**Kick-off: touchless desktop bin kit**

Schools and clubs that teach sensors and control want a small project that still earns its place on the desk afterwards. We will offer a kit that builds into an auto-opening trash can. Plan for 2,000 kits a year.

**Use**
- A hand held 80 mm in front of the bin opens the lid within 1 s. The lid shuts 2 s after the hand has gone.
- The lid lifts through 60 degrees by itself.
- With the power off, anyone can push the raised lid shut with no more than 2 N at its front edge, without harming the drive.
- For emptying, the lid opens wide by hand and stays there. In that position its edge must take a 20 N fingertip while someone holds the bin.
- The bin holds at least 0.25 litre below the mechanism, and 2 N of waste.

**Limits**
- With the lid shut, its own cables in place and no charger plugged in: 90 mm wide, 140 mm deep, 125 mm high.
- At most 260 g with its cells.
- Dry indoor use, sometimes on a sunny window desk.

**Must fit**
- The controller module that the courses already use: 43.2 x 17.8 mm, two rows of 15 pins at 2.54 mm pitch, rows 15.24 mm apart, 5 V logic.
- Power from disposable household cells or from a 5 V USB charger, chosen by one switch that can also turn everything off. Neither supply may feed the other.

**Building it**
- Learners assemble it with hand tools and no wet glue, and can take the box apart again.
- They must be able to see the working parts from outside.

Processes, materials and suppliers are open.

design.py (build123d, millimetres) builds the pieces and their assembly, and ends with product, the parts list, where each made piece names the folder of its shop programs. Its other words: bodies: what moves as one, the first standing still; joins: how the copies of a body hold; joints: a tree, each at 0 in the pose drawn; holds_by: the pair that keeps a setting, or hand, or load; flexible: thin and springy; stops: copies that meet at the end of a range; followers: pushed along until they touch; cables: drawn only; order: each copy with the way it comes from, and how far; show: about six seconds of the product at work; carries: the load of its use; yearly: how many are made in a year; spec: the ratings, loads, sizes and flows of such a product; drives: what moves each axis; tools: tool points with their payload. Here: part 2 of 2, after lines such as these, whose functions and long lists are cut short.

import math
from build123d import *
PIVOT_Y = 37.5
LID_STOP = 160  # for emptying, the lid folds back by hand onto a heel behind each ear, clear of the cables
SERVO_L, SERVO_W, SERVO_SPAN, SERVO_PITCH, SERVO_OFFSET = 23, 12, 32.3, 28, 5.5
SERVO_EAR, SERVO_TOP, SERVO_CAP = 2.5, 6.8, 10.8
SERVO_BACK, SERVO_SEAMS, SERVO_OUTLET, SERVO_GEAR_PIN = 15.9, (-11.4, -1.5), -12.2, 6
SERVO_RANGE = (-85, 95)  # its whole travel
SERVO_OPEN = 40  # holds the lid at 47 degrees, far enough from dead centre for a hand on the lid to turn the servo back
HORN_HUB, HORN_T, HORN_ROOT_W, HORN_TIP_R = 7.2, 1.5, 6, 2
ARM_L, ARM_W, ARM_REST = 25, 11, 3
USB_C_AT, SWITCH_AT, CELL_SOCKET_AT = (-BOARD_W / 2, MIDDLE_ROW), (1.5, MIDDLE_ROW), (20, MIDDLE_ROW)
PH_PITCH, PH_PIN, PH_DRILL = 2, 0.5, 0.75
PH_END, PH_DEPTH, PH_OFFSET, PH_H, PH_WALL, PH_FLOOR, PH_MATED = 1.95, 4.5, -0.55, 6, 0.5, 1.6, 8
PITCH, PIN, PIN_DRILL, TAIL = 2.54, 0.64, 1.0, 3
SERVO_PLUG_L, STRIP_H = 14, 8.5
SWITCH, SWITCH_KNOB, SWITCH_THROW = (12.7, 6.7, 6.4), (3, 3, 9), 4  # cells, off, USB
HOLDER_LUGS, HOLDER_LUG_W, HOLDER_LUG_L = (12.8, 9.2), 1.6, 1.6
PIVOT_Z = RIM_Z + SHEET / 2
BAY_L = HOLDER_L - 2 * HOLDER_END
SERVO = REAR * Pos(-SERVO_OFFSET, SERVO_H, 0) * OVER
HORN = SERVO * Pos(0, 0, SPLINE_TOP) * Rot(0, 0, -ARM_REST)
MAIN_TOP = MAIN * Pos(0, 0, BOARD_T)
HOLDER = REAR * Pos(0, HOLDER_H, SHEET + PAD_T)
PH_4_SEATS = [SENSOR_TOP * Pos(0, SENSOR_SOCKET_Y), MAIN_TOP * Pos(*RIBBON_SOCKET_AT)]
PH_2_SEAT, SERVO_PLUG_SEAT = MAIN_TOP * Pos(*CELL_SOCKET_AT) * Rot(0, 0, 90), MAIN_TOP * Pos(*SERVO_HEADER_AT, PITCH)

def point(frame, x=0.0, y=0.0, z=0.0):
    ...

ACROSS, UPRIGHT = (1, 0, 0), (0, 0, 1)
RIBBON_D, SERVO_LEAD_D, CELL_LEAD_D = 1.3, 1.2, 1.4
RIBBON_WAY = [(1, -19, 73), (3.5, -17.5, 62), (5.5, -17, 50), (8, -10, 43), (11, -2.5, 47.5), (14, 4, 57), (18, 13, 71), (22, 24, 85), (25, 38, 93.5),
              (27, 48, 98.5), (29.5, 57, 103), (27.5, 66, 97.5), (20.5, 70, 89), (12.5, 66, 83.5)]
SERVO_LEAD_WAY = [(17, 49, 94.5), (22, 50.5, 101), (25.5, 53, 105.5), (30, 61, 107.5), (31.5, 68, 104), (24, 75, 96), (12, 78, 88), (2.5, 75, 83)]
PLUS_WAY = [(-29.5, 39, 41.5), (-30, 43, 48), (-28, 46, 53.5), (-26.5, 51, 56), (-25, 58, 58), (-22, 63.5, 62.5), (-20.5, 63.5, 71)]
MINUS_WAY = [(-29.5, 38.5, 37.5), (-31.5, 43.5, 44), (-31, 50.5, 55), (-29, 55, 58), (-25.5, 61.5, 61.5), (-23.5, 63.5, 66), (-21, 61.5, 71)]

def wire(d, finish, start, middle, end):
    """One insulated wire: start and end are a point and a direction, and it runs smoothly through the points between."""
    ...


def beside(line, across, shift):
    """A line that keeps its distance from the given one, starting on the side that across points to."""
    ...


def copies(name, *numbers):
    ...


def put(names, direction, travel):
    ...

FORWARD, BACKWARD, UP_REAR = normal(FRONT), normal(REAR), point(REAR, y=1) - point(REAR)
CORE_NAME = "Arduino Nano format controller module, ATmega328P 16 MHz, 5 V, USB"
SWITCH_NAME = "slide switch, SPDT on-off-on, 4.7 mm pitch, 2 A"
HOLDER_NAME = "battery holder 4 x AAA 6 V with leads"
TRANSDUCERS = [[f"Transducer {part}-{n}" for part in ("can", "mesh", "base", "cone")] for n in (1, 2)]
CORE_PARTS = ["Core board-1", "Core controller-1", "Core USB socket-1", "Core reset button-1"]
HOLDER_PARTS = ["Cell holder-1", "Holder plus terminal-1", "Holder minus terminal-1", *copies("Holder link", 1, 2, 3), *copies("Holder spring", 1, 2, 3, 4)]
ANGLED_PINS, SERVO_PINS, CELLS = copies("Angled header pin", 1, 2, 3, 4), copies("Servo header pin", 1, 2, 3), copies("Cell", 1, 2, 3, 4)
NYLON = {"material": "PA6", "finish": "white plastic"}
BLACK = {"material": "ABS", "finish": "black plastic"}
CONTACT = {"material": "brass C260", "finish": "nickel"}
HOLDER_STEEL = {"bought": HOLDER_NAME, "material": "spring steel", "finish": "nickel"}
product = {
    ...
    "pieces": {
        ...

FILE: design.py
        "Servo header": {"bought": "straight pin header 1x3, 2.54 mm, 3 A", **BLACK, "grams": 0.1},
        "Servo header pin": {"bought": "straight pin header 1x3, 2.54 mm, 3 A", **CONTACT, "grams": 0.04},
        "Servo plug": {"bought": "JR plug 3-way, 2.54 mm, 3 A", **BLACK, "grams": 0.5},
        "Ribbon socket": {"bought": "JST B4B-PH-K socket 2 A", **NYLON, "grams": 0.3},
        "Ribbon plug": {"bought": "JST PHR-4 plug 2 A", **NYLON, "grams": 0.3},
        "Spare socket": {"bought": "JST B3B-PH-K socket 2 A", **NYLON, "grams": 0.2},
        "Battery socket": {"bought": "JST B2B-PH-K socket 2 A", **NYLON, "grams": 0.2},
        "Battery plug": {"bought": "JST PHR-2 plug 2 A", **NYLON, "grams": 0.2},
        "Power socket": {"bought": "USB-C receptacle USB4125, power only, 5 V 3 A", **CONTACT, "grams": 0.6},
        "Socket strip": {"bought": "socket strip 1x15, 2.54 mm, 3 A", **BLACK, "grams": 1.2},
        "Core board": {"bought": CORE_NAME, "material": "FR4", "finish": "#17407a plastic", "grams": 5.5},
        "Core controller": {"bought": CORE_NAME, **BLACK, "grams": 0.2},
        "Core USB socket": {"bought": CORE_NAME, **CONTACT, "grams": 0.7},
        "Core reset button": {"bought": CORE_NAME, **CONTACT, "grams": 0.1},
        "Switch body": {"bought": SWITCH_NAME, **CONTACT, "grams": 1.2},
        "Switch slider": {"bought": SWITCH_NAME, **BLACK, "grams": 0.2},
        "Cell holder": {"bought": HOLDER_NAME, "material": "ABS", "finish": "#24262c plastic", "grams": 10},
        "Holder link": {**HOLDER_STEEL, "grams": 0.4},
        "Holder plus terminal": {**HOLDER_STEEL, "grams": 0.2},
        "Holder minus terminal": {**HOLDER_STEEL, "grams": 0.2},
        "Holder spring": {**HOLDER_STEEL, "flexible": True},
        "Cell": {"bought": "CELL AAA", "grams": 11.5},
    },
    "bodies": {
        "bin": ["Rear wall-1"],
        "arm": ["Servo output-1", "Horn-1", "Lift arm-1", "Screw M2x8-3", "Screw M2x8-4", "Lock nut M2-3"],
        "lid": ["Lid-1"],
        "slider": ["Switch slider-1"],
    },
    "joins": [
        *[[name, "Sensor board-1", "solder"] for name in ["Transducer base-1", "Transducer base-2", "Ribbon socket-1", *ANGLED_PINS]],
        *[[name, "Expansion board-1", "solder"] for name in ["Ribbon socket-2", "Spare socket-1", "Battery socket-1", "Power socket-1", "Socket strip-1", "Socket strip-2", "Switch body-1", *SERVO_PINS]],
        # Plugs and core board are gripped by sprung contacts and pull off by hand
        ["Ribbon plug-1", "Ribbon socket-1", "press"],
        ["Ribbon plug-2", "Ribbon socket-2", "press"],
        ["Battery plug-1", "Battery socket-1", "press"],
        *[["Servo plug-1", name, "press"] for name in SERVO_PINS],
        *[["Core board-1", name, "press"] for name in copies("Socket strip", 1, 2)],
        ["Holder pad-1", "Rear wall-1", "glue"],  # the pad is self-adhesive on both faces
        ["Holder pad-1", "Cell holder-1", "glue"],
        *[[name, "Cell holder-1", "snap"] for name in CELLS],
    ],
    "joints": [
        {"name": "servo", "type": "hinge", "on": "bin", "moves": "arm", "at": point(SERVO, z=SERVO_TOP), "axis": BACKWARD, "range": list(SERVO_RANGE)},
        {"name": "lid", "type": "hinge", "on": "bin", "moves": "lid", "at": [0, PIVOT_Y, PIVOT_Z], "axis": [-1, 0, 0], "range": [0, LID_STOP]},
        {"name": "power", "type": "slide", "on": "bin", "moves": "slider", "at": point(MAIN_TOP, *SWITCH_AT, SWITCH[2]), "axis": [1, 0, 0], "range": [0, SWITCH_THROW],
         "holds_by": ["Switch slider-1", "Switch body-1"]},
    ],
    "stops": [
        {"joint": "lid", "at": 0, "between": ["Lid-1", "Front wall-1"]},
        {"joint": "lid", "at": LID_STOP, "between": ["Lid-1", "Side wall-1"]},
        *[{"joint": "power", "at": end, "between": ["Switch slider-1", "Switch body-1"]} for end in (0, SWITCH_THROW)],
    ],
    "followers": [{"joint": "lid", "between": ["Lid-1", "Lift arm-1"], "toward": -1}],
    "drives": [{"joint": "servo", "by": ["Servo case-1", "Servo output-1"], "rated": 0.1, "peak": 0.16, "speed": 600, "brake": False}],
    "tools": [{"on": "Lift arm-1", "at": point(HORN, -ARM_L, ARM_W / 2, HORN_T), "payload_kg": 0.065}],  # the most that the lid presses on the arm
    # Rails
    #   VBAT  6 V from four AAA cells, 1 A peak: red and black lead, battery socket
    #   VUSB  5 V from a USB charger of 1 A or more: power socket
    #   VM    VBAT or VUSB, chosen by the switch, through a 1.1 A resettable fuse and no diode, 1 A peak: servo and step-up converter.
    #         At the servo's start or stall it sags to 5.2 V on new cells, 4.2 V on half-used ones (0.14 N m; the lid needs 0.03) and 4.9 V on USB.
    #   VB    5.5 V or more from the step-up converter, for any VM above 2.5 V, 70 mA: low-dropout regulator
    #   +5V   from that regulator, 70 mA: controller, sensor board and spare socket. The core board's own USB socket is for programming:
    #         it feeds this rail, a Schottky diode across the regulator spares that the reverse current, and the converter's diode keeps it from the servo.
    #   The switch is the only stop control: in its middle position it cuts the servo off from every supply.
    # Loads
    #   servo: its own driver, pulses from D3, 0.7 A at stall; orange, red and brown lead to the servo header
    #   sensor board: trigger from D8, echo to D7, 35 mA at most; four-core ribbon through the right-hand notch
    # The builder's program ranges every 60 ms, opens the lid in 0.5 s at 80 mm or less, and shuts it 2 s after the hand has gone.
    "cables": [
        *[wire(RIBBON_D, "#e6e0e8 plastic", (point(PH_4_SEATS[0], -k * PH_PITCH, 0, PH_MATED), -FORWARD), beside(RIBBON_WAY, ACROSS, k * RIBBON_D),
               (point(PH_4_SEATS[1], -k * PH_PITCH, 0, PH_MATED), -BACKWARD)) for k in (-1.5, -0.5, 0.5, 1.5)],
        *[wire(SERVO_LEAD_D, finish, (point(SERVO, SERVO_L / 2 - SERVO_OFFSET, k * SERVO_LEAD_D, SERVO_OUTLET), Vector(ACROSS)), beside(SERVO_LEAD_WAY, UPRIGHT, k * SERVO_LEAD_D),
               (point(SERVO_PLUG_SEAT, k * PITCH, 0, SERVO_PLUG_L), -BACKWARD)) for k, finish in ((1, "#f08010 plastic"), (0, "#c81e14 plastic"), (-1, "#4a2416 plastic"))],
        *[wire(CELL_LEAD_D, finish, (point(HOLDER, BAY_L / 2, lug, -HOLDER_LUG_L + 0.4), -Vector(ACROSS)), line, (point(PH_2_SEAT, k * PH_PITCH, 0, PH_MATED), -BACKWARD))
          for finish, lug, line, k in (("#a01820 plastic", HOLDER_LUGS[0], PLUS_WAY, 0.5), ("black plastic", HOLDER_LUGS[1], MINUS_WAY, -0.5))],
    ],
    "order": [
        put("Rear wall-1", UPRIGHT, 10),
        put(["Servo case-1", "Servo output-1"], UP_REAR, 20),
        put(copies("Screw M2x8", 1, 2), -BACKWARD, 15),
        put(copies("Lock nut M2", 1, 2), BACKWARD, 15),  # an open 4 mm spanner holds them from the side while the screws are turned
        {"group": "lifter", "steps": [
            put("Horn-1", -BACKWARD, 5),
            put("Lift arm-1", -BACKWARD, 8),
            put("Screw M2x8-4", -BACKWARD, 12),
            put("Lock nut M2-3", BACKWARD, 8)]},
        put("@lifter", -BACKWARD, 10),  # with the servo at its home position
        put("Screw M2x8-3", -BACKWARD, 12),
        put(copies("Rear tie screw", 1, 2, 3, 4), [0, 1, 0], 14),
        put(copies("Standoff", 1, 2, 3, 4), [0, -1, 0], 12),
        put(copies("Screw M2x6", 5, 6, 7, 8), -BACKWARD, 10),
        put(copies("Spacer", 1, 2, 3, 4), BACKWARD, 8),
        # Until the box is shut, the rear wall lies on its back, on its spacers and lower screw heads, and the panels stand in its slots.
        # Its top edge is past the table's, so that the servo's tail and the heels hang free.
        put("Floor-1", [0, -1, 0], 8),
        {"group": "hood", "steps": [put("Lid-1", UPRIGHT, 5), put("Side wall-1", [-1, 0, 0], 10), put("Side wall-2", [1, 0, 0], 10)]},
        put("@hood", -BACKWARD, 80),  # a gripper on each side wall keeps the lid between them
        {"group": "sensor", "steps": [
            put("Sensor board-1", FORWARD, 5),
            *[put(parts, FORWARD, 8) for parts in TRANSDUCERS],
            put(["Angled header-1", *ANGLED_PINS], -FORWARD, 8),
            put("Ribbon socket-1", -FORWARD, 8)]},
        {"group": "face", "steps": [
            put("Front wall-1", FORWARD, 5),
            put("@sensor", -FORWARD, 16),
            put(copies("Screw M2x6", 1, 2, 3, 4), FORWARD, 14),
            put(copies("Nut M2", 1, 2, 3, 4), -FORWARD, 8),
            put("Ribbon plug-1", -FORWARD, 8)]},
        put("@face", FORWARD, 20),
        put(copies("Upper tie screw", 1, 2) + copies("Lower tie screw", 1, 2), [0, -1, 0], 45),
        {"group": "controller", "steps": [
            put("Expansion board-1", BACKWARD, 5),
            put(["Ribbon socket-2", "Spare socket-1", "Battery socket-1", "Power socket-1", "Socket strip-1", "Socket strip-2"], BACKWARD, 12),
            put(["Servo header-1", *SERVO_PINS], BACKWARD, 12),
            put(["Switch body-1", "Switch slider-1"], BACKWARD, 12)]},
        put("@controller", BACKWARD, 20),
        put(copies("Screw M2x6", 9, 10, 11, 12), BACKWARD, 16),
        put("Holder pad-1", BACKWARD, 8),
        put(HOLDER_PARTS, BACKWARD, 20),  # its top slides along the expansion board's lower edge until the pad grips
        put(CORE_PARTS, BACKWARD, 12),
        put(["Ribbon plug-2", "Servo plug-1", "Battery plug-1"], BACKWARD, 20),
        put(CELLS, BACKWARD, 15),
    ],
    "show": [
        {"move": {"servo": 0}, "seconds": 0.6},
        {"move": {"servo": SERVO_OPEN}, "seconds": 0.8},
        {"move": {"servo": SERVO_OPEN}, "seconds": 2},
        {"move": {"servo": 0}, "seconds": 1.4},
        {"move": {"power": SWITCH_THROW / 2}, "seconds": 0.6},
        {"move": {"power": 0}, "seconds": 0.6},
    ],
    "carries": [{"on": ["Floor-1"], "newtons": 2}],
    "spec": {
        "size": [80, None, 113],
        "grams": 230,
        "volts": 6,
        "work": [{"drive": "servo", "by": "motor", "out": "lid", "travel": 60, "newtons": 7, "rated": 100}],
        "loads": [{"joint": "lid", "newtons": 20}],  # a fingertip on the folded lid's edge
    },
}
